**Hand-over: robot for display glass**

The customer is a publicly funded display institute that buys by tender. On its pilot line, glass goes between racks and process machines, and time is lost whenever one sheet must be put down before the next is fetched. It needs a twin-arm cleanroom robot for glass sheets: one hand takes the finished sheet out and the other puts the next one in, with no turn between. Machine builders ask for the same. We plan 120 a year.

- **Glass:** up to 600 x 720 mm and 1.1 mm thick. Rated load 15 kg on the middle of each hand, both at once.
- **Reach:** sheet centre 1,150 mm from the turning axis, out or back in 2 s, repeating within 0.3 mm.
- **Stations:** spread over 270 degrees, with sheets lying 1,150 to 1,650 mm above the floor. Half a turn in 2 s.
- **Room:** with both sheets aboard it turns inside a 1,450 mm circle. The fixed part fits 460 x 440 mm. Height 1,250 mm when lowered; mass 180 kg.
- **Mounting, from the turning axis:** on a flat bed by four M12, at ±130, 95 ahead and ±128, 176 behind; or hung from a deck, open at the rear, by four M12 at ±175, 147 ahead and ±193, 110 behind, with 10 mm dowels at ±155, 147 ahead.
- **Site:** three-phase 200 V, 3 kVA; vacuum 73 kPa below atmosphere in 6 mm tube; 900 l/min of air drawn off through a 50 mm hose.
- **Cleanliness:** no cables outside, no dust blown from joints, no charge left on the glass.
- **Power cut:** sheets stay held and nothing comes down.
- **Service:** the institute's technicians must be able to change a motor without taking off an arm. Belts and bearings follow common standards.

Price decides between bids that comply, so this is a middle-priced machine. We build handling machines in small series: expensive dedicated tooling won't pay back, and our few fitters can't align each machine by scraping.

**Design reasoning**

### What two loaded hands ask for

The worst case is both arms out with 15 kg on each. At 1.28 m from the swivel axis the loads alone make 2 x 147 N x 1.28 m = 377 N m; with the arms' own weight it is over 600 N m. Each shoulder carries about 315 N m. The lift holds about 1.25 kN.

To turn in a small circle, the sheets must come home over the swivel axis. The hands must then pass each other there, one above the other.

### Layout

| Choice | Taken | Alternative, and why it loses |
|---|---|---|
| Moving a hand | Folding arm, two 400 mm links | Straight rail: a slot as long as the stroke, 1,150 mm, lies under the glass, and a band that seals it would rub there. |
| Two arms | Side by side, shoulders 240 mm apart | Both on one axis: a second pair of links adds at least 62 + 49 mm. The upper hand's lowest sheet rises from 1,113 to over 1,220 mm; 1,150 is asked. |
| Driving the joints | One motor per arm, belts to elbow and wrist | A motor at each joint: 5.75 kg apiece with the shoulder's motor and reducer, and power leads through every turning joint. |
| Lift | Column rising out of the base | Fixed mast beside the arms: it stands in the turning circle. |

### A straight line from one motor

A fixed 72-tooth pulley at the shoulder drives 36 teeth at the elbow, so the elbow turns back twice as far. A fixed 36-tooth pulley there drives 72 at the wrist, which keeps the hand's heading. From 52 degrees behind the shoulder line to 69 ahead, the hand travels 800 x (sin 52 + sin 69) = 1,377 mm.

The lower belt is HTD 8M, 25 mm wide, with steel cords. At the drive's peak it pulls 137 N m / 0.0917 m = 1,490 N, against a catalogue rating of 2,200 N to be confirmed. The upper one is 5M, 20 mm wide. Each has an idler on a swing arm for tension.

The links are closed cast boxes with walls of about 8 mm and a 5 mm floor, so they resist twist without their lids. Milling a lower link would start from 589 x 234 x 62 mm of plate, 23 kg, and couldn't leave the floor closed.

### Axes

| Axis | Needs | Has |
|---|---|---|
| Lift | 1.25 kN to hold | 3.18 N m x 2 x 2π / 0.02 m x 0.86 = 1.7 kN; 1,500 rpm x 20 mm = 500 mm/s |
| Swivel | About 14 kg m² x 3.3 rad/s² = 46 N m for half a turn in 2 s | 1.27 N m x 119 x 0.7 = 106 N m; 150 deg/s |
| Shoulder | About 980 N of belt pull x 0.0917 m = 90 N m for a moment in a loaded stroke | 63 N m rated, 137 peak, limited by its drive to spare the belts; 148 deg/s |

Hollow strain-wave units, size 40 at the swivel and 32 at the shoulders, give low play and let leads through. The shoulder's bearing is allowed 580 N m of tilt (catalogue value to be confirmed), and carries 475 when the lift stops at 0.5 g. The swivel's then carries at least 2 x 475 = 950 N m, and catalogues allow size 40 only about 850: before release it needs a larger bearing, or the lift a gentler stop. The elbow's screwed face carries 190 N m and opens at about 400; its belt brings 1,490 N x 0.0458 m = 68 N m of torque.

### Hands that pass

A C-shaped bracket carries the left hand over the right one, 30 mm higher. The fingers taper from 16 to 8 mm and point up by 0.25 degrees (lower) and 0.4 (upper) against sag. Under 15 kg the upper tips sink an estimated 12.6 mm at home and 20 at full reach; the lower ones 10 and 17.

Four antistatic rubber cups per hand pull 4 x 380 mm² x 0.073 MPa = 110 N. The vacuum valves are normally open, so a power cut leaves the sheet held as long as there is vacuum.

### Base, air and leads

Two size 25 rails sit on one 32 mm wall, both seats milled in one set-up, so nobody scrapes. A 25 x 20 ball screw lifts the cast carriage. The brake is on the lift motor.

The 180 mm column sinks at 0.5 m/s and pushes down 0.0254 m² x 0.5 m/s = 0.0127 m³/s, about 760 l/min. The site draws 900, so air still runs inward through the 3 mm gap round the column.

Four cables and two tubes go up the swivel axis, free over 597 mm: 165 degrees / 0.597 m = 276 deg/m, so they are bought for 360. The tubes continue through the hollow joints, with a coil at each.

### Materials and processes

| Pieces | Material | Process, and what it asks |
|---|---|---|
| Links, 240 of each kind a year; lift box | A356 | Sand casting: draft, 3 mm of stock on machined faces |
| Rail wall, flange, swivel plate, hand bars, fingers | 6061-T6 | Milled from plate; pockets with cutter radii |
| Column, most pulleys, wrist shafts | 6061-T6 | Turned, to be hard anodised (the model has them plain); tooth grooves drilled |
| Elbow shafts and pulleys, idler pins | C45 | Turned, nickel-plated |
| Swivel stop and dog | C45 | Milled, nickel-plated |
| Bottom and motor plates, idler arms | S235 | Laser-cut, nickel-plated |
| Base covers; link lids | 304; 5052 | Laser-cut flat sheet |
| Cable sleeves, rest pins | Acetal | Turned |
| Suction pads, 960 a year | FKM | Pressed in a simple two-part mould |

Bought: motors, reducers, rails, screw, belts, RU85 cross-roller rings at elbows and wrists, cable chain, sensors, valves, sockets.

### Assembly and service

1. Bolt wall and posts to the bottom plate, and fit the lift motor and its belt.
2. Build carriage, swivel and column on the bench and lower them in. The rail blocks are screwed tight as they sit on the rails.
3. Fit the flange. One dowel stands in a hole and the other in a slot, so scatter in their spacing can't jam it.
4. Add the swivel plate, then each arm link by link, then the hands.

An arm motor leaves through a window in the column, with the lift 200 mm up. Three of its screws lie under a lid that slides out; a key reaches the fourth through link and pulley.

### Check

| Target | Verdict |
|---|---|
| 600 x 720 mm sheets | Met for a sheet that lies true, but 600 mm passes the bracket with only 304 - 300 = 4 mm. How far sheets lie off centre or askew is to be asked of the institute; if it is more, the bracket must be wider |
| 15 kg on each hand | To be tested: the hands should pass with 4.7 mm while the loaded one is at home, 2.8 anywhere in their strokes, and 2 in a 0.5 g lift stop. Missed in that stop by the swivel's bearing, as worked out above |
| 1,150 mm reach | Met: 60 + 747 + 473 = 1,280 mm |
| Stroke and half turn in 2 s | To be timed; the sums above leave room |
| 0.3 mm repeatability | To be tested; the belts decide it |
| 270 degrees | Met: 330 |
| Sheets at 1,150 to 1,650 mm | Met unloaded: both hands cover 1,113 to 1,683. Loaded lower tips clear the top shelf by about 19 mm, to be tested |
| 1,450 mm circle | Met: the bracket's corner turns at 651 mm radius |
| 460 x 440 mm; 1,250 mm high | Met: 410 x 395 with the hose nipple; 1,133 |
| 180 kg | About 150 estimated; to be weighed |
| Both mountings | Met. One of the deck's dowels stands in a round hole, the other in a slot that points at it and gives 1 mm each way; two round 10 mm holes would leave the dowels' spacing no play, and jam |
| 200 V, 3 kVA; site vacuum and air | Met for voltage, vacuum and air: 6 mm inlet; 50 mm nipple. The 3 kVA is to be tested: the motors are rated 2.2 kW in all, and draw more at their peaks |
| Clean joints, no charge | No cable shows; particles and charge to be tested |
| Power cut | The lift's brake must hold 1,250 N x 0.02 m / 2π / 2 = 2.0 N m at the motor; its catalogue torque is to be confirmed. Missed for the sheets, which are held only while the site's vacuum lasts: before release each hand needs its own non-return valve and small tank ahead of its vacuum valve, since an empty hand's valve opens too and would drain a shared tank. A leak test has to give the tank's size, and that its place in the base |
| Motor change without removing an arm | Met: arm motors through the window, the other two behind the base's covers. The lift motor holds the brake, so the carriage is propped first |
| Standard belts and bearings | Met for belt profiles and ball bearings; the cross-roller rings are catalogue sizes, and the belts' lengths are to be confirmed |
| Price | Not costed: quotes for bought parts and castings, and the hours of work, must be added up before a bid |
| No expensive tooling, no scraping | Met: patterns, one simple mould, jigs |

A weak spot I accept:
- Changing an arm belt means lifting off its link.

Still open:
- Racks must leave height for the fingers' sag; the buyer hasn't given their pitch yet.
- The shoulder's stop pin has no buffer, so a full-speed runaway would damage belt and stop. The ends of its slot need buffers, sized for a loaded arm at full speed.

A weak spot I don't accept: the lift brake acts through the lift belt, so a broken belt drops the carriage, and its buffers aren't sized for a fall from the top. Before release the lift needs two narrower belts side by side, each able to hold the carriage alone, and a sensor that stops it when either breaks. Their width and pulleys have to be worked out, since two standard 9 mm belts don't fit the 17 mm between the motor pulley's flanges, and so does the way the sensor feels each belt. The model doesn't have the changes named here yet: it still has the size 40 bearing at the swivel, one lift belt without that sensor, no buffers at the shoulders' stops, and no non-return valve or tank for either hand.

design.py (build123d, millimetres) builds the pieces and their assembly, and ends with product, the parts list, where each made piece names the folder of its shop programs. Its other words: bodies: what moves as one, the first standing still; joins: how the copies of a body hold; joints: a tree, each at 0 in the pose drawn; stops: copies that meet at the end of a range; couples: gears, screws, belts and cables; cables: drawn only; order: each copy with the way it comes from, and how far; show: about six seconds of the product at work; stands: false if it is held, hung or bolted down; mounted: what a wall, door or bench holds; yearly: how many are made in a year; spec: the ratings, loads, sizes and flows of such a product; drives: what moves each axis; tools: tool points with their payload; tolerances: datums, sizes and fits that matter, by piece. Part 1 of 5:

FILE: design.py
import functools
import math

from build123d import *


# ---------------------------------------------------------------- axes
LINK = 400
SHOULDER = (120, -60)  # the right shoulder, from the swivel axis
FOLD = 44.5  # the links' angle behind the line of the shoulders, at home
FOLD_BACK, FOLD_OUT = 52, -69  # the ends of 1375 mm of hand travel
STROKE = 600
SWING = 330

# ---------------------------------------------------------------- base
FRAME_X, FRAME_FRONT, FRAME_BACK = 180, -120, 195  # the faces that the covers lie on
FLOOR_T = 12
FLANGE_Z, FLANGE_T = 830, 20
FLANGE_X, FLANGE_FRONT, FLANGE_CORNER, FLANGE_REAR_CORNER = 205, -172, 25, 70
FLANGE_MOUNTS, MOUNT_SUNK = [(175, -147), (193, 110)], 13  # for M12, on each side; sunk, since the swivel plate sweeps over them
FLANGE_DOWEL, FLANGE_DOWEL_D = (155, -147), 10  # for the deck's dowels, on each side
FLOOR_MOUNTS = [(130, -95), (128, 176)]  # M12 on each side, with no lead over them
FRAME_H = FLANGE_Z - FLOOR_T
COVER_T, COVER_SEAM, COVER_GAP = 1.5, 606, 0.5
COVER_ROWS = [52, 271, 482, 623, 796]
COVER_INSET, SIDE_ROW_DROP = 10, 7
POST_W, POST_D, POST_THREAD = 25, 20, 8.5
WALL_W, WALL_T = 200, 32
WALL_ENDS = [-85, -30, 30, 85]  # M8 in both ends
WALL_DOWEL_X, WALL_DOWEL_D, WALL_DOWEL_DEPTH = 57, 8, 12  # two dowels in its top place the flange's opening to the rails
PANEL_X, PANEL_H, PANEL_T = 80, 280, 3  # the connector panel
PORT_X, PORT_D, PORT_PITCH = 127, 28, 29
POWER_Z, SIGNAL_Z, INLET_Z = 110, 170, 215
EXHAUST_Z, EXHAUST_D, EXHAUST_BORE, EXHAUST_PITCH = 50, 50, 46, 48
EARTH_AT, SERVICE_EARTH, LUG_T = (140, 155), (135, 290), 0.8  # the earth's own screws in the bottom plate and the service plate
FLOOR_FRONT, FLOOR_SIDE, CLAMP_SCREW = -50, 158, (0, -9)  # where the lift motor's leads are clamped to the floor
SERVICE_T, SERVICE_Z = 4, (250, 490)
BOARD_SIZE, BOARD_T, BOARD_AT, BOARD_LIFT, BOARD_INSET = (130, 84), 1.6, (-25, 425), 4, 5
ENCODER_PLUGS, SENSOR_PLUGS, TRUNK_PLUG = (-24, -8, 8, 24), (0, 15, 30, 45), 20  # along the board's rear, lower and upper edge
CELL_AT, CELL_PEGS = (-52, -26), [(-6, 2.75), (6, 49.25)]  # the cell holder's plus pin, and its pegs from there
VALVE_SIZE, VALVE_AT, VALVE_PITCH = (90, 40, 15), [(-15, 277), (-15, 327)], 70

# ---------------------------------------------------------------- lift
RAIL_X, RAIL_W, RAIL_H, RAIL_Z, RAIL_L, RAIL_PITCH, RAIL_SEAT = 70, 23, 22, 32, 810, 60, 2  # size 25
BLOCK_W, BLOCK_L, BLOCK_H, BLOCK_FLANGE, BLOCK_HOLES, BLOCK_Z = 70, 84, 36, 14, (57, 45), [85, 176]
BLOCK_KEY_D, BLOCK_POCKET = 13, 13  # the ways through the wall to the blocks' screws; the flange's pockets over the rails
SCREW_Y, SCREW_D, SCREW_LEAD = 125, 25, 20
NUT_D, NUT_L, NUT_FLANGE, NUT_FLATS, NUT_CIRCLE = 40, 75, (62, 10), 48, 51  # DIN 69051 flange
NUT_SEAT = NUT_D + 1  # the nut finds its place on the screw before it is clamped
HEAD_Z, HEAD_W, HEAD_H, HEAD_FRONT, HEAD_CIRCLE, RETAINER_T = 763, 64, 42, 31, 60, 4  # the screw's upper block
SHIM_T, THRUST_PROUD = 1, 0.6  # behind that block; how far its bearings stand out, more than their widths stray
FOOT_BEARING_Z, FOOT_SEAT_Z, FOOT_BORE, FOOT_SPACER, JOURNAL_D = 3.5, 2, 28, (21, 1.5), 15  # the screw's lower bearing
LIFT_MOTOR_X, MOTOR_PLATE_Z, MOTOR_PLATE_T = -137, 44, 8  # the motor's shaft ends 5 over the floor, so that the belt passes under it
PLATE_SLACK, PLATE_TAKE_UP = 8, 4  # how far the motor's plate slides back, which slackens the belt by 7, and forward
PILLARS, PILLAR_RIM, PILLAR_WASHER = [(-165, -8), (-112, -8), (-165, 122), (-130, 122)], 14, (6.4, 18, 1.6)
JACK_SIZE, JACK_Y, JACK_PITCH, JACK_L = (45, 15, 43), 156, 28, 35  # the block and screw that tension the lift belt
BOX_BOTTOM, BOX_PARTING, DECK_Z, BOX_TOP = 47, 105, 120, 205
DECK_R, BOX_WALL_Y, WING_X, TOWER_X, BOSS_R, RIB_X = 92, 103, 110, 34, 31, (70, 88)
EAR_X, EAR_Y, EAR_Z = (82, 149), (-109, -16), 113  # the shelf for the swivel motor
# The lift stands parked on its lower buffers, and its stroke begins 8 higher. At each end a sensor trips 2 beyond the stroke, the buffers are met
# at 8, and they may give 8 more before metal meets: from 1200 N/mm a pair they stiffen, and take 46 J: the weight's 10, and the 31 of a run at 500 mm/s.
OVERTRAVEL, TRIP, BUFFER_D, BUFFER_H = 8, 2, 30, 35
LOW_BUFFER, HIGH_BUFFER = (77, 90), (70, 110)
FLAG_X, FLAG_T, FLAG_Z, FLAG_H, FLAG_Y = 105.5, 1.5, 135, 24, (108, 175)
SENSOR_Y, SENSOR_PITCH = 187, 20
CHAIN_X, CHAIN_W, CHAIN_H, CHAIN_R, CHAIN_Y, CHAIN_PITCH, CHAIN_LINKS = 130, 36, 23, 48, -7, 25, 19
CHAIN_ENDS, CHAIN_END_L, BRACKET_T, BRACKET_FOOT, BRACKET_LEG = (70, 370), 40, 4, 30, 40

# ---------------------------------------------------------------- swivel
COLUMN_D, COLUMN_WALL, COLUMN_Z = 180, 10, 205
COLUMN_GAP = 3  # a side, in the flange; the rated load at full reach takes 0.9 of it, and errors of building 0.5
WINDOW_W, WINDOW_DROP, BAND_DROP = 100, (30, 165), (20, 177)  # from the column's top: a window to each arm motor; the band that their covers lie in
SHELL_T, SHELL_PLAY, SHELL_SCREW_ANGLE, SHELL_SCREW_INSET = 2.5, 0.3, 78, 25  # those covers
COLUMN_SPIGOT, COLUMN_SCREW_Z = 30, 20
COLUMN_SCREWS = [15, 45, 75, 105, 135, 165, 255, 285]  # degrees, clear of the belts
SWIVEL_MOTOR_ANGLE = -33
PLATE_Z, PLATE_H, PLATE_R = FLANGE_Z + 29, 41, 98
PLATE_RECESS, PLATE_FLOOR, PLATE_ROOM_R, PLATE_PILOT, PLATE_GROOVE = 2, 10, 77, 80, 5
TUBE_HOLE, TUBE_HOLE_D = (48, -48), 16
PLATE_LID_SCREWS, LID_TONGUE = [(0, 87), (43, 75), (0, -87)], 21
ARM_MOTOR_Y = 16
TIE_POST, TIE_POST_L, TIE_R = (0, -16), 200, 5.5  # the post between the arm motors; the circle about the swivel axis on which the leads are tied to it
# The swivel's stop floats between two of the lift's 30 x 35 buffers, and the dog meets it 2.8 degrees beyond each end of the range. A swing at full speed
# with two rated sheets and the motor's own inertia brings 49 J: the buffer, stiffening from 600 N/mm, gives 12 of the 17 that the stop can slide, with 11 kN.
STOP_ANGLE, STOP_BUFFER, STOP_TRAVEL, STOP_SQUEEZE = 215, (106.5, 170), 17, 0.3  # where it stands; the buffers' radius and height; their preload
CRADLE, CRADLE_HALF, CRADLE_R, CRADLE_SILL, CRADLE_TOP = (89, 124), 59, 12, 151, 187  # the block on the lift box that holds them
SLIDER, SLIDER_T, SLIDER_PLAY, NOSE_R, NOSE_Z, KEEL, KEEPER_T = (91.5, 122), 16, 0.3, 70, (163.5, 178), (14, 50, 12), 3
DOG, DOG_BASE, DOG_TOOTH, DOG_CROWN, DOG_SCREW = (69.5, 86), (50, 10), (18, 15), 60, (77, 17)  # radii; width and height of its base and its tooth

# ---------------------------------------------------------------- arms
LOWER_Z, LOWER_H, LOWER_R, LOWER_KINK, LOWER_CHAMFER = FLANGE_Z + 78, 62, 117, 258, 5
UPPER_Z, UPPER_H, UPPER_R, UPPER_CHAMFER = FLANGE_Z + 148, 49, 72, 3
SHOULDER_LID, SHOULDER_LID_R, LID_T = (-8, 58), 80, 2.5
ELBOW_LID, ELBOW_LID_R, ELBOW_BOSS_H = (0, 30), 67, 13
LID_EDGE = 7  # from a lid's edge to its screws
LINK_WALL, BELT_LID_T, DRAFT, STOCK, CAST_R = 8, 1.5, 1.2, 3, 2.5
# Each link is cast as a closed box, so that it stands twist without its lids. Its floor is open only round its two pulleys, under its idler and at four small holes for the tube's ties.
LINK_FLOOR, LOWER_NECK_R, UPPER_NECK_R, SHAFT_WAY_R, TUBE_DIP = 5, 98, 48, 61, (318, -18, 8)
TUBE_D, TUBE_TIES, STRAP, STRAP_HEAD = 4, [(200, -35), (250, -38)], (2.5, 1), (4.4, 3.6)  # a hand's tube; the two ties that hold it on each link's floor
TIE_HOLE_D, TIE_HOLE_PITCH, TIE_SUNK = 8, 12, 1.5  # a tie's two holes; its strap lies so deep under the web between them, clear of the lid
HUB_FLOOR, LOWER_LEDGE, LOWER_SEAT, LOWER_BELT = 53, 35.5, 44, 20.5  # over the lower link's rim
ELBOW_HUB, ELBOW_PAD, ELBOW_SOCKET, ELBOW_FLOOR, UPPER_LEDGE, UPPER_SEAT, UPPER_BELT = 30, 35, 38, 50, 30.5, 37, 18
# At full reach the elbow's six M6 carry 190 N m of tilt; their face opens at 400, and holds 158 N m of torque against the drive's 68.
LEDGE_BORE, SHAFT_HUB, SHAFT_D, SHAFT_BORE, SHAFT_CIRCLE, WRIST_CIRCLE = 92, 78, 45, 14, 32, 42
RING = dict(bore=55, outer=120, width=15, split=82, inner_circle=65, outer_circle=105, sunk=5.4)  # RU85
RING_SEAT = RING["outer"] + 0.1  # such a ring is held by its own screws and asks for no fit: its seat's floor counts, and its wall must not pinch
PULLEY_FLOOR, PULLEY_CIRCLE, PULLEY_SCREWS, STOP_R, STOP_D = 8, 159, [77, 115, 155], 79.5, 10
ELBOW_FLANGE_T = 7
NECK_GAP, ELBOW_STEP_D = 1, 84  # each neck lid runs so close round its pulley's neck and over the step below it
PHASE_PLAY, CLAMP_T = {"elbow": 3, "wrist": 2.2}, 2  # their holes are so much wider than the screws, over half a tooth each way; their clamp rings
LOWER_SEAM, UPPER_SEAM = 125, 110  # under each link, between the neck's lid and the belt's
IDLER_X, IDLER_D, IDLER_FLANGE, IDLER_W, IDLER_FOOT, IDLER_NOSE = 220, 60, 66, 23, 0.5, 2.2
# An idler's arm takes up 3.8 of the lower belt and 10 of the upper: their tolerance of 0.8 each way, their stretch of 1 at 750 and 400 N, and bedding-in.
SWING_PIVOT, SWING_L, SWING_RANGE, SWING_T, SWING_RIM = (-42, -10), 87, (-15, 5), 5, 9.5  # from the idler; to the clamp screw; degrees
SWING_EYE, SWING_ASIDE, SWING_WASHER, PIN_SPIGOT, PIN_SHOULDER = (30, -22), 4, (5.3, 15, 2), 10, 17.6

# ---------------------------------------------------------------- hands, from the line of the wrists
HAND_Z, HAND_HALF, HAND_PILOT = FLANGE_Z + 201, 56, 3
BRACKET_X, BRACKET_FOOT_H, SPACER_W = -338, 20, 34
SPACER_H = 42
SPACER_SCREW_Y, SPACER_DOWEL_Y, RISER_D = 38, 21, 20
WRIST_LID_R, WRIST_ROOM_D = 48, 60
CAP_X, CAP_H, CAP_SCREWS = -79, 20, [(-287, 40), (-88, 40)]
CAP_WALL, CAP_PLAY, FITTING_ROOM_D, RIDGE_WAY = 4, 0.3, 36, 6  # the cap is a shell over a ridge of the upper bar; the tube's floor in the ridge
BLANK_SCREW = (-57, -7)  # shuts a spare tapped hole beside the cap
BLOCK_X, WRIST_BLOCK_H = (9, 177), 32  # the lower hand runs midway between the bracket's foot and the loaded upper hand
BAR_X, BAR_FRONT, BAR_BACK, UPPER_BAR_H, LOWER_BAR_H = 180, -97, -5, 20, 15
BAR_SCREWS = [(25, -35), (25, 40), (75, -35), (75, 40), (162, 40)]
FINGER_X, FINGER_ROOT, FINGER_T, TIP_R = (104, 172), -30, 10, 13  # a finger's top lies FINGER_T over its bar's underside
# With 15 kg, hand, links and rings let the upper tips sink 12.6 at home and 20 at full reach, and the lower ones 10 and 17. The hands then pass with 4.7
# or more while the loaded one is at home, with 2 while the lift stops at 0.5 g, and with 2.8 wherever both may stand.
LOWER_CAMBER, UPPER_CAMBER = 0.25, 0.4  # degrees by which the empty fingers point up
FINGER_DEPTH, FINGER_TAPER = 16, 0.6  # at the root; degrees by which the underside rises toward the tip, in one plane
PADS = [(159, -181), (159, -765)]
RESTS = [(114, -181), (130, -481), (159, -481)]
FINGER_SCREWS = [(x, y) for x in (117, 159) for y in (-43, -77)]
LEVEL_PITCH = 9
PAD_D, PAD_H, PAD_LIP, REST_D, REST_STEM = 23, 2, 1, 7, (4, 4)  # the sheet lies at PAD_H; the pads' lips stand higher until it does
FINGER_PORT, BAR_LINE_Y, AIR_D = (138, -87), -60, 3.2  # the port lies close to the edge on which a finger is tilted
PORT_SEAL, PORT_RECESS, PAD_RECESS = (5, 2), (9.5, 1.5), (16, 1.2)
GROOVE_W, GROOVE_H, STRIP_W, STRIP_T = 5.5, 2, 10, 1

# ---------------------------------------------------------------- drives: HTD belts, servo motors, strain-wave units
HTD_5M = dict(pitch=5, line=0.57, groove=3.2, depth=2.2, back=1.7, flare=6, flare_depth=0.7)
HTD_8M = dict(pitch=8, line=0.69, groove=5.2, depth=3.6, back=2.2, flare=8, flare_depth=1.1)
# The lower belts are 8M, and are rated 2200 N on 12 teeth; the shoulder's peak torque pulls 1490, and a stroke with 15 kg 980. All others are 5M.
LOWER_BELT_W, LOWER_TEETH_W, UPPER_BELT_W, UPPER_TEETH_W, DRIVE_BELT_W, DRIVE_TEETH_W = 25, 26, 20, 21, 15, 18
LIP, LIP_T, RELIEF, BELT_LEAD = 5, 1.2, 1.3, 1.5  # a pulley's lower flange, over its tips; the run-out over it; the chamfer that leads a belt on
SHOULDER_TEETH, ELBOW_TEETH, IDLER_TEETH, FIXED_TEETH, WRIST_TEETH = 72, 36, 24, 36, 72
MOTOR_TEETH, ARM_INPUT_TEETH, SWIVEL_INPUT_TEETH, LIFT_TEETH, SCREW_TEETH = 24, 36, 56, 22, 44
LOWER_BELT_L, UPPER_BELT_L, ARM_BELT_L, SWIVEL_BELT_L, LIFT_BELT_L = 1240, 1095, 380, 480, 475
SLOT = 4  # the travel of a motor's slots
SERVO_400 = dict(side=60, length=90, pilot=50, circle=70, thread=5, shaft=14, stub=30, key=5, proud=2, belt=20.5)
SERVO_1000 = dict(side=80, length=165, pilot=70, circle=90, thread=6, shaft=19, stub=35, key=6, proud=2.5, belt=23.5)
# A shoulder's ring is allowed 580 N m of tilt; with 15 kg at full reach it carries 315 standing still, and 475 when the lift stops at 0.5 g.
WAVE_32 = dict(outer=142, flange=28, circle=132, output=110, height=43, spigot=85, output_circle=100, thread=5, pilot=70,
               shaft=45, bore=36, stub=21, shaft_circle=40.5, shaft_thread=3, ratio=81)
WAVE_40 = dict(outer=170, flange=36, circle=158, output=135, height=62, spigot=None, output_circle=122, thread=6, pilot=100,
               shaft=59, bore=46, stub=22, shaft_circle=52.5, shaft_thread=4, ratio=51)
PILOT, FIT, LEAD_IN = 3, 0.02, 0.5  # a pilot's depth, its play on the diameter, its chamfer
SLIP, PRESS = 0.15, 0.01  # the play of a spigot that screws then clamp; the grip of a bearing's seat
DOWEL_SLOT_PLAY, DOWEL_SLOT_BAND, DOWEL_SLOT_TRAVEL = 0.06, 0.02, 2  # a dowel's play across its slot; how far each flank may stray; the play along it

# ---------------------------------------------------------------- standard parts
THREAD_PITCH = {3: 0.5, 4: 0.7, 5: 0.8, 6: 1, 8: 1.25, 12: 1.75}
CLEARANCE = {3: 3.4, 4: 4.5, 5: 5.5, 6: 6.6, 8: 9, 12: 13.5}
COUNTERBORE = {4: 8, 5: 9.5, 6: 11, 8: 14, 12: 20}
CAP_HEAD = {3: (5.5, 2.5), 4: (7, 3), 5: (8.5, 4), 6: (10, 5), 8: (13, 6)}  # head, key
SMALL_KEY = {3: 2, 4: 2.5, 5: 3, 6: 4, 8: 5}
BEARINGS = {"6002": (15, 32, 9), "6802": (15, 24, 5), "7204": (20, 47, 14)}

CUT = Mode.SUBTRACT
ABOVE = (Align.CENTER, Align.CENTER, Align.MIN)
BELOW = (Align.CENTER, Align.CENTER, Align.MAX)
FLIP = Rot(180, 0, 0)


# ================================================================ geometry


def polar(r, angle, centre=(0, 0)):
    return centre[0] + r * math.cos(math.radians(angle)), centre[1] + r * math.sin(math.radians(angle))


def swung(point, angle, centre=(0, 0)):
    """The point, turned about the origin and then moved to the centre."""
    return polar(math.hypot(*point), angle + math.degrees(math.atan2(point[1], point[0])), centre)


def bolt_circle(d, count, start=0, centre=(0, 0)):
    return [polar(d / 2, start + 360 * k / count, centre) for k in range(count)]


def both_sides(points):
    """The points and their mirror images about x = 0."""
    return [(side * x, y) for side in (1, -1) for x, y in points if x or side > 0]


def both_edges(points):
    """The points and their mirror images about y = 0."""
    return [(x, side * y) for side in (1, -1) for x, y in points if y or side > 0]


def on_top(points, z):
    """Seats on a face that looks up; a seat's z points out of its hole."""
    return [Pos(x, y, z) for x, y in points]


def beneath(points, z):
    return [Pos(x, y, z) * FLIP for x, y in points]


def facing(way, points):
    """Seats at points in space, on a face that looks that way."""
    return [Location(Plane(origin=point, z_dir=way)) for point in points]


def spans(wheels):
    """The straight runs of a line drawn anticlockwise round wheels (x, y, r); r is negative for a wheel outside it."""
    runs = []
    for (x0, y0, r0), (x1, y1, r1) in zip(wheels, wheels[1:] + wheels[:1]):
        apart = math.hypot(x1 - x0, y1 - y0)
        normal = math.degrees(math.atan2(y1 - y0, x1 - x0) - math.acos((r0 - r1) / apart))
        runs.append((polar(r0, normal, (x0, y0)), polar(r1, normal, (x1, y1)), normal))
    return runs


def wraps(wheels):
    """Each wheel with the runs that meet it, and the angle through which the line turns on it."""
    runs = spans(wheels)
    for wheel, before, after in zip(wheels, runs[-1:] + runs, runs):
        turn = (after[2] - before[2]) % 360
        yield wheel, before, after, turn - 360 * (wheel[2] < 0)


def loop_length(wheels):
    return sum(math.dist(*after[:2]) + wheel[2] * math.radians(turn) for wheel, _, after, turn in wraps(wheels))


def loop(wheels, grow=0):
    """The face inside a line drawn round the wheels."""
    with BuildSketch() as sketch:
        with BuildLine():
            for (x, y, r), before, after, turn in wraps([(x, y, r + grow) for x, y, r in wheels]):
                if r:
                    ThreePointArc(before[1], polar(r, before[2] + turn / 2, (x, y)), after[0])
                Line(*after[:2])
        make_face()
    return sketch.sketch


def rounded(corners, r=0):
    """A polygon, anticlockwise, with its corners rounded."""
    with BuildSketch() as sketch:
        Polygon(*corners, align=None)
        if r:
            fillet(sketch.vertices(), r)
    return sketch.sketch


def oblong(x0, x1, y0, y1, r=0):
    return rounded([(x0, y0), (x1, y0), (x1, y1), (x0, y1)], r)


def discs(points, d):
    with BuildSketch() as sketch:
        with Locations(*points):
            Circle(d / 2)
    return sketch.sketch


def oval(ends, r):
    return loop([(x, 0, r) for x in ends])


def slots(points, width, travel, angle):
    with BuildSketch() as sketch:
        with Locations(*points):
            SlotCenterToCenter(travel, width, rotation=angle)
    return sketch.sketch


def dowel_slot(pair, d):
    """The first dowel's hole places a piece. The second dowel stands in this slot, which points at the first, and only keeps the piece from turning."""
    (x0, y0), (x1, y1) = pair
    return slots([(x1, y1)], d + DOWEL_SLOT_PLAY, DOWEL_SLOT_TRAVEL, math.degrees(math.atan2(y1 - y0, x1 - x0)))


def channel(lines, width):
    """Round-ended bands along lines of points."""
    with BuildSketch() as sketch:
        for line in lines:
            for a, b in zip(line, line[1:]):
                add(loop([(*a, width / 2), (*b, width / 2)]))
    return sketch.sketch


def solve(error, low, high):
    """Where error, which rises from low to high, is nil."""
    for _ in range(50):
        middle = (low + high) / 2
        low, high = (low, middle) if error(middle) > 0 else (middle, high)
    return low


# ---------------------------------------------------------------- features of the piece being built


def prism(sketch, z0, z1, mode=Mode.ADD, draft=0):
    """The sketch from z0 to z1; with draft it narrows toward z1."""
    face = Pos(0, 0, z0) * sketch
    if draft and z1 < z0:
        face = Pos(0, 0, z0) * mirror(sketch, Plane.XZ, mode=Mode.PRIVATE).rotate(Axis.X, 180)
    return extrude(face, abs(z1 - z0), dir=(0, 0, math.copysign(1, z1 - z0)), taper=draft, mode=mode)


def slanted(frame, sketch, z0, z1):
    """Cuts the sketch from z0 to z1 in a tilted frame."""
    extrude(frame * Pos(0, 0, z0) * sketch, z1 - z0, dir=Plane(frame).z_dir, mode=CUT)


def spun(profile, mode=Mode.ADD, centre=(0, 0)):
    """Revolves a section of (diameter, z) or (diameter, z, chamfer) about an upright axis."""
    return revolve(Pos(*centre) * (Plane.XZ * rounded(section(profile))), Axis((*centre, 0), (0, 0, 1)), mode=mode)


def section(profile):
    """The (radius, z) corners of a turned section, with its chamfers."""
    points, corners = [Vector(p[0] / 2, p[1]) for p in profile], []
    for k, (point, (_, _, *size)) in enumerate(zip(points, profile)):
        neighbours = (points[k - 1], points[(k + 1) % len(points)])
        corners += [point + (other - point).normalized() * size[0] for other in neighbours] if size else [point]
    return [(p.X, p.Y) for p in corners]


def seat(centre, d, mouth, floor):
    """A bored seat from its mouth to its floor, with a lead-in."""
    lead = mouth + math.copysign(LEAD_IN, floor - mouth)
    spun([(0, floor), (d, floor), (d, lead), (d + 2 * LEAD_IN, mouth), (0, mouth)], CUT, centre)


def drilled(seats, d, depth):
    with Locations(*seats):
        Cylinder(d / 2, depth, align=BELOW, mode=CUT)


def tapped(seats, m, depth, through=False):
    drilled(seats, m, depth)
    if not through:
        drilled(seats, m - THREAD_PITCH[m], depth + 3 * THREAD_PITCH[m])


def cleared(seats, m, depth, sunk=0):
    """Clearance holes, counterbored if the head is sunk."""
    drilled(seats, CLEARANCE[m], depth)
    if sunk:
        drilled(seats, COUNTERBORE[m], sunk)


def countersunk(seats, m, depth, sunk=0):
    """For ISO 10642 heads, flush or sunk."""
    drilled(seats, CLEARANCE[m], depth)
    with Locations(*[s * Pos(0, 0, 1) for s in seats]):
        Cone(m / 2, 1.12 * m + sunk + 1, 0.62 * m + sunk + 1, align=BELOW, mode=CUT)


def pitch_r(teeth, form=HTD_5M):
    return teeth * form["pitch"] / (2 * math.pi)


def tip_d(teeth, form=HTD_5M):
    return round(2 * (pitch_r(teeth, form) - form["line"]), 1)


def root_d(teeth, form=HTD_5M):
    return tip_d(teeth, form) - 2 * form["depth"]


def tooth_gaps(teeth, form):
    return bolt_circle(root_d(teeth, form) + form["groove"], teeth)


def tooth_mouths(teeth, form):
    return bolt_circle(tip_d(teeth, form) + form["flare"] - 2 * form["flare_depth"], teeth)


def relieved(teeth, z, form=HTD_5M):
    """Section points from a pulley's flange, through the relief in which the grooves run out, to where the teeth begin at z."""
    tip, neck = tip_d(teeth, form), root_d(teeth, form) - 1
    return [(tip + LIP, z - RELIEF), (neck, z - RELIEF), (neck, z), (tip, z)]


def toothed(teeth, z0, z1, form=HTD_5M):
    """HTD grooves, drilled, with a milled flare in place of their tip radius"""
    drilled(on_top(tooth_gaps(teeth, form), z1), form["groove"], z1 - z0)
    drilled(on_top(tooth_mouths(teeth, form), z1), form["flare"], z1 - z0)


# ================================================================ worked-out places

WRIST_Y = SHOULDER[1] + 2 * LINK * math.sin(math.radians(FOLD))
POST_X = FRAME_X - POST_W / 2
POSTS = both_sides([(POST_X, FRAME_FRONT + POST_D / 2), (POST_X, FRAME_BACK - POST_D / 2)])
WALL_FRONT = FRAME_BACK - WALL_T
WALL_POINTS = [(x, FRAME_BACK - WALL_T / 2) for x in WALL_ENDS]
WALL_DOWELS = both_sides([(WALL_DOWEL_X, FRAME_BACK - WALL_T / 2)])
FLANGE_DOWELS = both_sides([FLANGE_DOWEL])
RAIL_Y = WALL_FRONT + RAIL_SEAT
BOX_BACK = RAIL_Y - BLOCK_H
RAIL_HOLES = [(RAIL_L % RAIL_PITCH + RAIL_PITCH) / 2 + RAIL_PITCH * k for k in range(RAIL_L // RAIL_PITCH)]
BLOCK_POINTS = both_edges(both_sides([(BLOCK_HOLES[0] / 2, BLOCK_HOLES[1] / 2)]))
BOX_BLOCK_POINTS = [(x + dx, z + dz) for x in (RAIL_X, -RAIL_X) for z in BLOCK_Z for dx, dz in BLOCK_POINTS]
SCREW_AT = (0, SCREW_Y)
NUT_POINTS = [polar(NUT_CIRCLE / 2, a + half) for a in (-45, 0, 45) for half in (0, 180)]
HEAD_POINTS = [(x, z) for x in (-22, 22) for z in (8, 23)]
LIFT_RANGE = [0, STROKE + 2 * OVERTRAVEL]  # from buffer to buffer; the controller keeps to the stroke between the sensors
SENSOR_Z = [FLAG_Z - FLAG_H / 2 + OVERTRAVEL - TRIP, FLAG_Z + FLAG_H / 2 + OVERTRAVEL + STROKE + TRIP]
FLAG_POINTS = [(FLAG_Y[0] + 8, FLAG_Z + side * 7) for side in (-1, 1)]
SIDE_ROWS = [z - SIDE_ROW_DROP for z in COVER_ROWS]
PANEL_POINTS = [(x, z) for x in (PANEL_X + COVER_INSET, FRAME_X - COVER_INSET) for z in COVER_ROWS[:2]]
REAR_POINTS = [(PANEL_X - COVER_INSET, z) for z in COVER_ROWS[:2]]
PORT_POINTS, EXHAUST_POINTS = (both_edges(both_sides([(pitch / 2, pitch / 2)])) for pitch in (PORT_PITCH, EXHAUST_PITCH))
JACK_AT, JACK_POINTS = (LIFT_MOTOR_X, JACK_Y), both_sides([(JACK_PITCH / 2, 0)])
SERVICE_X = FRAME_X - POST_W - SERVICE_T
SERVICE_POINTS = [(y, z) for _, y in POSTS[:2] for z in SIDE_ROWS[1:3]]
BOARD_POINTS = both_edges(both_sides([(BOARD_SIZE[0] / 2 - BOARD_INSET, BOARD_SIZE[1] / 2 - BOARD_INSET)]))
VALVE_POINTS = both_sides([(VALVE_PITCH / 2, 0)])
CHAIN_BACK = CHAIN_Y + 2 * CHAIN_R + CHAIN_H
FOOT_HOLES = both_sides([(10, BRACKET_FOOT - 7)])  # across, and from the outside of the bend
HANGER_HOLES = both_sides([(7, BRACKET_LEG - 7)])
ANCHOR_HOLES = [(0, SERVICE_X - CHAIN_X + x) for x, _ in HANGER_HOLES]
CHAIN_HOLE = DECK_Z + BRACKET_T - HANGER_HOLES[0][1] - CHAIN_ENDS[0]
COLUMN_BORE = COLUMN_D - 2 * COLUMN_WALL + 1
COLUMN_L = PLATE_Z + PLATE_RECESS - COLUMN_Z
COLUMN_POINTS = [polar((COLUMN_D - COLUMN_WALL) / 2, a) for a in COLUMN_SCREWS]
COLUMN_SIDE_SEATS = [Rot(0, 0, 22.5 + 45 * k) * Pos(COLUMN_D / 2, 0, COLUMN_SCREW_Z) * Rot(0, 90, 0) for k in range(8)]
COLUMN_FOOT_Z = DECK_Z + WAVE_40["height"]
PULLEY_Z = PLATE_Z + PLATE_H
WAVE_Z = PULLEY_Z + PULLEY_FLOOR
HUB_Z = WAVE_Z + WAVE_32["height"] - LOWER_Z
HUB_PILOT_Z = HUB_Z + PILOT + 0.5
PULLEY_H = LOWER_Z + LOWER_BELT + LOWER_TEETH_W / 2 - PULLEY_Z
PULLEY_POINTS = both_edges([polar(PULLEY_CIRCLE / 2, a) for a in PULLEY_SCREWS])
PULLEY_DOWEL = (-PULLEY_CIRCLE / 2, 0)
PULLEY_TURN = 180 + (FOLD_BACK + FOLD_OUT) / 2  # where the middle of the right stop slot points
ELBOW = (LINK, 0)
SHAFT_POINTS, WRIST_POINTS = bolt_circle(SHAFT_CIRCLE, 6, 30), bolt_circle(WRIST_CIRCLE, 6, 30)
RING_INNER, RING_OUTER = bolt_circle(RING["inner_circle"], 8, 22.5), bolt_circle(RING["outer_circle"], 8, 22.5)
WRISTS = both_sides([(SHOULDER[0], 0)])
SPACER_X = BRACKET_X + SPACER_W / 2
SPACER_POINTS, SPACER_DOWELS = both_edges([(SPACER_X, SPACER_SCREW_Y)]), both_edges([(SPACER_X, SPACER_DOWEL_Y)])
RISER = (SPACER_X + 2, 0)
UPPER_BAR_Z, LOWER_BAR_Z = BRACKET_FOOT_H + SPACER_H, WRIST_BLOCK_H
LEVEL_POINTS = [(x + side * LEVEL_PITCH, y) for x, y in FINGER_SCREWS for side in (-1, 1)]
FINGER_LINE = [FINGER_PORT, (FINGER_PORT[0], -110), (PADS[0][0], -150), PADS[1]]
WRIST_LID_POINTS = [*both_edges([polar(WRIST_LID_R - LID_EDGE, 50, WRISTS[1])]), *both_edges([(x, 12) for x in (-212, -243, -274)])]


def belt_centres(teeth, other, length):
    return solve(lambda c: loop_length([(0, 0, pitch_r(teeth)), (c, 0, pitch_r(other))]) - length, 80, 200)


def lower_belt_wheels(y):
    """A toothed idler pushes this belt outward from within, so that it is never bent backward."""
    return [(*at, pitch_r(teeth, HTD_8M)) for at, teeth in (((0, 0), SHOULDER_TEETH), (ELBOW, ELBOW_TEETH), ((IDLER_X, y), IDLER_TEETH))]


def upper_belt_wheels(y):
    """This belt's idler runs on its back."""
    return [(0, 0, pitch_r(FIXED_TEETH)), (*ELBOW, pitch_r(WRIST_TEETH)), (IDLER_X, y, HTD_5M["line"] - HTD_5M["back"] - IDLER_D / 2)]


LIFT_CENTRES = belt_centres(LIFT_TEETH, SCREW_TEETH, LIFT_BELT_L)
LIFT_MOTOR = (LIFT_MOTOR_X, SCREW_Y - math.sqrt(LIFT_CENTRES**2 - LIFT_MOTOR_X**2))
LIFT_ANGLE = math.degrees(math.acos(-LIFT_MOTOR_X / LIFT_CENTRES))
SWIVEL_MOTOR = polar(belt_centres(MOTOR_TEETH, SWIVEL_INPUT_TEETH, SWIVEL_BELT_L), SWIVEL_MOTOR_ANGLE)
ARM_CENTRES = belt_centres(MOTOR_TEETH, ARM_INPUT_TEETH, ARM_BELT_L)
ARM_MOTOR = (SHOULDER[0] - math.sqrt(ARM_CENTRES**2 - (SHOULDER[1] - ARM_MOTOR_Y) ** 2), ARM_MOTOR_Y)
ARM_ANGLE = math.degrees(math.asin((SHOULDER[1] - ARM_MOTOR_Y) / ARM_CENTRES))
ARM_SLIDES = list(zip(both_sides([ARM_MOTOR]), (ARM_ANGLE, -ARM_ANGLE)))
LOWER_IDLER = (IDLER_X, solve(lambda y: loop_length(lower_belt_wheels(y)) - LOWER_BELT_L, UPPER_R / 2, LOWER_R))
UPPER_IDLER = (IDLER_X, solve(lambda y: UPPER_BELT_L - loop_length(upper_belt_wheels(y)), 0, UPPER_R))
# An idler's place in its link: the middle of its two bearings, with y toward the belt.
LOWER_SWING = Pos(*LOWER_IDLER, LOWER_BELT + LOWER_TEETH_W / 2 + RELIEF + LIP_T - IDLER_W / 2)
UPPER_SWING = Pos(*UPPER_IDLER, UPPER_BELT) * Rot(0, 0, 180)
LIFT_BELT_Z = MOTOR_PLATE_Z + MOTOR_PLATE_T - SERVO_1000["belt"]
SWIVEL_BELT_Z = EAR_Z - SERVO_400["belt"]
ARM_BELT_Z = PLATE_Z + PLATE_RECESS + SERVO_400["belt"]
SWING_Z = IDLER_W / 2 + IDLER_FOOT
SWING_TOP = SWING_Z + SWING_T
SWING_POINTS, SWING_ENDS = [SWING_PIVOT, polar(SWING_L, 0, SWING_PIVOT)], [polar(SWING_L, angle, SWING_PIVOT) for angle in SWING_RANGE]


def motor_points(servo, centre=(0, 0), start=45):
    return bolt_circle(servo["circle"], 4, start, centre)


def housing_points(wave):
    return bolt_circle(wave["circle"], 12, 15)


def output_points(wave):
    return bolt_circle(wave["output_circle"], 12, 15)


def input_points(wave):
    return bolt_circle(wave["shaft_circle"], 4, 45)


def moved(points, by):
    return [(x + by[0], y + by[1]) for x, y in points]


# ================================================================ base


def floor_outline():
    return oblong(-FRAME_X - COVER_T, FRAME_X + COVER_T, FRAME_FRONT - COVER_T, FRAME_BACK + COVER_T, 1)


FLOOR_CLAMPS = [Pos(x, FLOOR_FRONT, FLOOR_T) * Rot(0, 0, 180) for x in (70, -70)] + [Pos(FLOOR_SIDE, 30, FLOOR_T) * Rot(0, 0, -90)]


def make_bottom_plate():
    with BuildPart() as plate:
        prism(floor_outline(), 0, FLOOR_T)
        countersunk(beneath(POSTS + WALL_POINTS, 0), 8, FLOOR_T)
        tapped(on_top(both_sides(FLOOR_MOUNTS), FLOOR_T), 12, FLOOR_T, through=True)
        tapped(on_top(PILLARS + moved(JACK_POINTS, JACK_AT), FLOOR_T), 6, FLOOR_T, through=True)
        tapped(on_top(both_sides([LOW_BUFFER]), FLOOR_T), 8, FLOOR_T, through=True)
        tapped([clamp * Pos(*CLAMP_SCREW) for clamp in FLOOR_CLAMPS], 4, FLOOR_T, through=True)
        tapped(on_top([EARTH_AT], FLOOR_T), 5, FLOOR_T, through=True)
        seat(SCREW_AT, BEARINGS["6002"][1], FLOOR_T, FOOT_SEAT_Z)  # the screw's lower bearing floats in it
        drilled(on_top([SCREW_AT], FLOOR_T), FOOT_BORE, FLOOR_T)
    return plate.part


def rail_seat(x):
    return oblong(x - RAIL_W / 2, x + RAIL_W / 2 + 1, -10, FRAME_H + 10)


KEY_WAYS = moved(BOX_BLOCK_POINTS, (0, -FLOOR_T))
WALL_DOWEL_MOUTHS = [(x, FRAME_H, WALL_T / 2) for x, _ in WALL_DOWELS]


def key_notches():
    """The outer screws of the rail blocks are reached past the wall's edges."""
    return channel([[(x, y), (x + math.copysign(BLOCK_KEY_D, x), y)] for x, y in KEY_WAYS if abs(x) > RAIL_X], BLOCK_KEY_D)


def make_rail_wall():
    """Lies on its back: y runs up the base, z toward the front. Each rail bears on the left edge of its seat."""
    with BuildPart() as wall:
        prism(oblong(-WALL_W / 2, WALL_W / 2, 0, FRAME_H), 0, WALL_T)
        for x in (-RAIL_X, RAIL_X):
            prism(rail_seat(x), WALL_T - RAIL_SEAT, WALL_T, CUT)
        rail_points = both_sides([(RAIL_X, RAIL_Z + z - FLOOR_T) for z in RAIL_HOLES])
        tapped(on_top(rail_points, WALL_T - RAIL_SEAT), 6, 15)
        drilled(on_top([(x, y) for x, y in KEY_WAYS if abs(x) < RAIL_X], WALL_T), BLOCK_KEY_D, WALL_T)
        prism(key_notches(), 0, WALL_T, CUT)
        cleared(beneath(moved(HEAD_POINTS, (0, HEAD_Z - FLOOR_T)), 0), 6, WALL_T, sunk=13)
        tapped(beneath(moved(PANEL_POINTS[:2] + REAR_POINTS, (0, -FLOOR_T)), 0), 4, 8)
        for way, y in ((-1, 0), (1, FRAME_H)):
            tapped(facing((0, way, 0), [(x, y, WALL_T / 2) for x in WALL_ENDS]), 8, 18)
        drilled(facing((0, 1, 0), WALL_DOWEL_MOUTHS), WALL_DOWEL_D, WALL_DOWEL_DEPTH)
        sensors = [(WALL_W / 2, z - FLOOR_T + side * SENSOR_PITCH / 2, FRAME_BACK - SENSOR_Y) for z in SENSOR_Z for side in (-1, 1)]
        tapped(facing((1, 0, 0), sensors), 3, 8)
    return wall.part


def post_seats():
    """The cover screws' seats on each of a post's four faces, with the post's width under them."""
    for side in (-1, 1):
        yield facing((0, side, 0), [(POST_W / 2 - COVER_INSET, side * POST_D / 2, z - FLOOR_T) for z in COVER_ROWS]), POST_D
        yield facing((side, 0, 0), [(side * POST_W / 2, 0, z - FLOOR_T) for z in SIDE_ROWS]), POST_W


def make_post():
    """A right-hand post; the left ones are turned half round."""
    with BuildPart() as post:
        Box(POST_W, POST_D, FRAME_H, align=ABOVE)
        tapped(beneath([(0, 0)], 0) + on_top([(0, 0)], FRAME_H), 8, 18)
        for seats, width in post_seats():
            drilled(seats, 4 - THREAD_PITCH[4], width)
            tapped(seats, 4, POST_THREAD, through=True)
    return post.part


def flange_outline():
    back, front_x = FRAME_BACK + COVER_T, FLANGE_X - FLANGE_CORNER
    right = [(front_x, FLANGE_FRONT), (FLANGE_X, FLANGE_FRONT + FLANGE_CORNER), (FLANGE_X, back - FLANGE_REAR_CORNER), (FRAME_X + COVER_T, back)]
    return rounded(right + [(-x, y) for x, y in reversed(right)])


def block_pockets():
    """Room over the rails, into which the upper blocks run while the buffers give."""
    with BuildSketch() as pockets:
        for x in (-RAIL_X, RAIL_X):
            add(oblong(x - 26, x + 26, BOX_BACK - 3, RAIL_Y + 4, 6.5))
    return pockets.sketch


def flange_slot():
    return dowel_slot(WALL_DOWELS, WALL_DOWEL_D)


def deck_slot():
    return dowel_slot(FLANGE_DOWELS, FLANGE_DOWEL_D)


def make_top_flange():
    with BuildPart() as flange:
        prism(flange_outline(), 0, FLANGE_T)
        seat((0, 0), COLUMN_D + 2 * COLUMN_GAP, FLANGE_T, 0)
        cleared(on_top(POSTS + WALL_POINTS, FLANGE_T), 8, FLANGE_T, sunk=9)
        cleared(on_top(both_sides(FLANGE_MOUNTS), FLANGE_T), 12, FLANGE_T, sunk=MOUNT_SUNK)
        drilled(on_top(FLANGE_DOWELS[:1], FLANGE_T), FLANGE_DOWEL_D, FLANGE_T)
        prism(deck_slot(), 0, FLANGE_T, CUT)
        drilled(on_top(WALL_DOWELS[:1], FLANGE_T), WALL_DOWEL_D, FLANGE_T)
        prism(flange_slot(), 0, FLANGE_T, CUT)
        tapped(beneath(both_sides([HIGH_BUFFER]), 0), 8, 12)
        prism(block_pockets(), 0, BLOCK_POCKET, CUT)
    return flange.part


LOW_COVER, HIGH_COVER = (FLOOR_T, COVER_SEAM - COVER_GAP), (COVER_SEAM, FLANGE_Z)
FRONT_HALF, SIDE_HALF = FRAME_X - COVER_GAP, (FRAME_BACK - FRAME_FRONT) / 2 + COVER_T

def front_points(span):
    return both_sides([(FRAME_X - COVER_INSET, z) for z in COVER_ROWS if span[0] < z < span[1]])


def side_points(span):
    return both_sides([(SIDE_HALF - COVER_T - POST_D / 2, z) for z in SIDE_ROWS if span[0] < z < span[1]])


REAR_COVER_POINTS = [p for p in front_points(LOW_COVER) if p not in PANEL_POINTS] + REAR_POINTS


def cover(outline, points):
    with BuildPart() as sheet:
        prism(outline, 0, COVER_T)
        cleared(on_top(points, COVER_T), 4, COVER_T)
    return sheet.part


def make_front_cover():
    return cover(oblong(-FRONT_HALF, FRONT_HALF, *LOW_COVER), front_points(LOW_COVER))


def make_rear_cover():
    (low, high), x, z = LOW_COVER, PANEL_X - COVER_GAP, FLOOR_T + PANEL_H + COVER_GAP  # the notch for the panel
    return cover(rounded([(-FRONT_HALF, low), (x, low), (x, z), (FRONT_HALF, z), (FRONT_HALF, high), (-FRONT_HALF, high)]), REAR_COVER_POINTS)


def make_upper_end_cover():
    return cover(oblong(-FRONT_HALF, FRONT_HALF, *HIGH_COVER), front_points(HIGH_COVER))


def make_side_cover():
    return cover(oblong(-SIDE_HALF, SIDE_HALF, *LOW_COVER), side_points(LOW_COVER))


def make_upper_side_cover():
    return cover(oblong(-SIDE_HALF, SIDE_HALF, *HIGH_COVER), side_points(HIGH_COVER))


PORTS, EXHAUST_AT = [(PORT_X, z) for z in (POWER_Z, SIGNAL_Z)], (PORT_X, EXHAUST_Z)
PORT_SCREWS = [p for port in PORTS for p in moved(PORT_POINTS, port)] + moved(EXHAUST_POINTS, EXHAUST_AT)


def make_connector_panel():
    with BuildPart() as panel:
        prism(oblong(PANEL_X, FRONT_HALF, FLOOR_T, FLOOR_T + PANEL_H, 2), 0, PANEL_T)
        cleared(on_top(PANEL_POINTS, PANEL_T), 4, PANEL_T)
        drilled(on_top(PORTS, PANEL_T), PORT_D + 0.5, PANEL_T)
        drilled(on_top([EXHAUST_AT], PANEL_T), EXHAUST_BORE, PANEL_T)
        tapped(on_top(PORT_SCREWS, PANEL_T), 3, PANEL_T, through=True)
        drilled(on_top([(PORT_X, INLET_Z)], PANEL_T), 14.5, PANEL_T)  # for the M14 bulkhead union
    return panel.part


ANCHOR_POINTS = [(CHAIN_BACK + y, CHAIN_ENDS[1] + CHAIN_HOLE + x) for x, y in FOOT_HOLES]
STANDOFF_D = 4.2


def make_service_plate():
    with BuildPart() as plate:
        prism(oblong(FRAME_FRONT + 2, FRAME_BACK - 2, *SERVICE_Z, 3), 0, SERVICE_T)
        cleared(on_top(SERVICE_POINTS + ANCHOR_POINTS, SERVICE_T), 4, SERVICE_T)
        drilled(on_top(moved(BOARD_POINTS, BOARD_AT), SERVICE_T), STANDOFF_D, SERVICE_T)
        tapped(on_top([p for at in VALVE_AT for p in moved(VALVE_POINTS, at)], SERVICE_T), 3, SERVICE_T, through=True)
        tapped(on_top([SERVICE_EARTH], SERVICE_T), 5, SERVICE_T, through=True)
    return plate.part


def make_junction_board():
    with BuildPart() as board:
        prism(oblong(-BOARD_SIZE[0] / 2, BOARD_SIZE[0] / 2, -BOARD_SIZE[1] / 2, BOARD_SIZE[1] / 2), 0, BOARD_T)
        drilled(on_top(BOARD_POINTS, BOARD_T), 3.2, BOARD_T)
        drilled(on_top(moved(CELL_PEGS, CELL_AT), BOARD_T), 2.6, BOARD_T)
    return board.part


# ================================================================ lift


HEAD_BACK, THRUST_TOP = WALL_FRONT - SHIM_T - SCREW_Y, HEAD_H + THRUST_PROUD
HEAD_SEAT = THRUST_TOP - 2 * BEARINGS["7204"][2]
HEAD_BORE = 41  # the outer rings' shoulder


def head_outline():
    return oblong(-HEAD_W / 2, HEAD_W / 2, -HEAD_FRONT, HEAD_BACK)


def make_screw_block():
    with BuildPart() as block:
        prism(head_outline(), 0, HEAD_H)
        seat((0, 0), BEARINGS["7204"][1], HEAD_H, HEAD_SEAT)
        drilled(on_top([(0, 0)], HEAD_H), HEAD_BORE, HEAD_H)
        tapped(on_top(bolt_circle(HEAD_CIRCLE, 4, 45), HEAD_H), 4, 10)
        tapped(facing((0, 1, 0), [(x, HEAD_BACK, z) for x, z in HEAD_POINTS]), 6, 13)
    return block.part


def make_screw_block_shim():
    """Picked at assembly, with the carriage at the top, so that the screw runs parallel to the rails; it drops in over the screws."""
    with BuildPart() as shim:
        prism(oblong(-HEAD_W / 2, HEAD_W / 2, 0, HEAD_H, 2), 0, SHIM_T)
        prism(channel([[(x, -5), (x, z)] for x, z in HEAD_POINTS[1::2]], 7), 0, SHIM_T, CUT)
    return shim.part


def make_bearing_retainer():
    """Bears on the outer rings only, and stays clear of the block."""
    with BuildPart() as retainer:
        prism(oblong(-HEAD_FRONT, HEAD_FRONT, -HEAD_FRONT, HEAD_FRONT, 8), 0, RETAINER_T)
        drilled(on_top([(0, 0)], RETAINER_T), HEAD_BORE, RETAINER_T)
        cleared(on_top(bolt_circle(HEAD_CIRCLE, 4, 45), RETAINER_T), 4, RETAINER_T)
    return retainer.part


SCREW_PULLEY_Z = FOOT_BEARING_Z + BEARINGS["6002"][2] + FOOT_SPACER[1]
SCREW_PULLEY_H = LIFT_BELT_Z + DRIVE_TEETH_W / 2 - SCREW_PULLEY_Z
KEY_W, KEY_L, KEY_Z = 5, 14, 5  # DIN 6885
KEYWAY = JOURNAL_D / 2 + 2.3
SCREW_HUB_D, SCREW_RIM = 50, SCREW_PULLEY_H - DRIVE_TEETH_W
SCREW_PULLEY = [(JOURNAL_D, 0, LEAD_IN), (SCREW_HUB_D, 0, LEAD_IN), (SCREW_HUB_D, SCREW_RIM), (tip_d(SCREW_TEETH), SCREW_RIM, BELT_LEAD),
                (tip_d(SCREW_TEETH), SCREW_PULLEY_H), (JOURNAL_D, SCREW_PULLEY_H, LEAD_IN)]


def make_screw_pulley():
    """Has no flange, so that it goes down into the belt; the motor's pulley guides the belt."""
    with BuildPart() as pulley:
        spun(SCREW_PULLEY)
        toothed(SCREW_TEETH, SCREW_RIM, SCREW_PULLEY_H)
        prism(oblong(0, KEYWAY, -KEY_W / 2, KEY_W / 2), 0, SCREW_PULLEY_H, CUT)
    return pulley.part


def make_motor_plate():
    """Slides forward on its pillars, pushed by the jack screw, to tension the lift belt."""
    left, (_, front), (_, _), (_, back), (right, _) = -FRAME_X + 1, *PILLARS
    side, edge = LIFT_MOTOR[0] + SERVO_1000["side"] / 2 + 1, BOX_WALL_Y - PLATE_SLACK
    front, back, right = front - PILLAR_RIM - PLATE_SLACK / 2, back + PILLAR_RIM, right + PILLAR_RIM
    with BuildPart() as plate:
        prism(rounded([(left, front), (side, front), (side, edge), (right, edge), (right, back), (left, back)], 4), 0, MOTOR_PLATE_T)
        prism(slots(moved(PILLARS, (0, (PLATE_TAKE_UP - PLATE_SLACK) / 2)), 7, PLATE_SLACK + PLATE_TAKE_UP, 90), 0, MOTOR_PLATE_T, CUT)
        drilled(on_top([LIFT_MOTOR], MOTOR_PLATE_T), SERVO_1000["pilot"] + 0.5, MOTOR_PLATE_T)
        countersunk(beneath(motor_points(SERVO_1000, LIFT_MOTOR), 0), 6, MOTOR_PLATE_T)
    return plate.part


PILLAR = [(CLEARANCE[6], 0), (14, 0), (14, MOTOR_PLATE_Z - FLOOR_T, LEAD_IN), (CLEARANCE[6], MOTOR_PLATE_Z - FLOOR_T)]


def make_pillar():
    with BuildPart() as pillar:
        spun(PILLAR)
    return pillar.part


JACK_Z = MOTOR_PLATE_Z + MOTOR_PLATE_T / 2 - FLOOR_T


def make_jack_block():
    """Its screw stays against the motor plate, so that the belt's pull cannot draw the plate back."""
    _, depth, height = JACK_SIZE
    with BuildPart() as block:
        Box(*JACK_SIZE, align=ABOVE)
        cleared(on_top(JACK_POINTS, height), 6, height)
        tapped(facing((0, 1, 0), [(0, depth / 2, JACK_Z)]), 6, depth, through=True)
    return block.part


def box_back(front):
    """The rear wall from front to the block faces, with the nut's boss."""
    back = BOX_BACK + STOCK + 2
    right = [(WING_X - 4, front + 4, 4), (WING_X - 4, back - 4, 4), (BOSS_R + 3, back + 4, -4)]
    return [*right, (*SCREW_AT, BOSS_R), *[(-x, y, r) for x, y, r in reversed(right)]]


STOP_TURN = Rot(0, 0, STOP_ANGLE)
NOTCH_HALF, STOP_HEAD = SLIDER_T / 2 + BUFFER_H - STOP_SQUEEZE, CRADLE_HALF - 2
SLIDER_TOP, KEEPER_POINTS = CRADLE_TOP - SLIDER_PLAY, both_edges([(STOP_BUFFER[0], (NOTCH_HALF + STOP_HEAD) / 2)])
STOP_SCREW_SEATS = [STOP_TURN * seat for side in (1, -1) for seat in facing((0, side, 0), [(STOP_BUFFER[0], side * STOP_HEAD, STOP_BUFFER[1])])]


def deck_outline():
    (x0, x1), (y0, y1), r = EAR_X, EAR_Y, 6
    root, corner = (CRADLE[0] - 14, CRADLE_HALF + r), (CRADLE[1] - CRADLE_R, CRADLE_HALF - CRADLE_R)
    cradle = [(*swung((x, side * y), STOP_ANGLE), size) for (x, y), side, size in ((root, -1, -r), (corner, -1, CRADLE_R), (corner, 1, CRADLE_R), (root, 1, -r))]
    return loop([(0, 0, DECK_R), (x0 - r, -68, -r), (x0 + r, y0 + r, r), (x1 - r, y0 + r, r), (x1 - r, y1 - r, r), (DECK_R + r, y1 + r, -r),
                 (DECK_R + r, BOX_WALL_Y - r, -r), *box_back(BOX_WALL_Y), (-DECK_R - r, BOX_WALL_Y - r, -r), *cradle])


def cradle_face():
    return STOP_TURN * oblong(CRADLE[0] - 12, CRADLE[1] + 12, -CRADLE_HALF - 12, CRADLE_HALF + 12, 10.5)


def cradle_notch(stock=0):
    """Between the two lugs that hold the swivel's buffers."""
    return STOP_TURN * oblong(CRADLE[0] - 12, CRADLE[1] + 12, stock - NOTCH_HALF, NOTCH_HALF - stock, 10.5)


def keel(play=0, travel=0):
    """Keeps the swivel's stop square to its buffers."""
    half, length = KEEL[0] / 2 + play, KEEL[1] / 2 + travel
    return oblong(STOP_BUFFER[0] - half, STOP_BUFFER[0] + half, -length, length, 4.5)


def keel_slot():
    return STOP_TURN * keel(SLIP, STOP_TRAVEL)


def web(corners, z0, z1, slope):
    """A drafted rib from z0 toward z1, cut off along a slope that is drawn in (y, z)."""
    with BuildPart() as rib:
        prism(corners, z0, z1, draft=DRAFT)
        extrude(Plane.YZ * rounded(slope), FRAME_X, both=True, mode=CUT)
    return rib.part
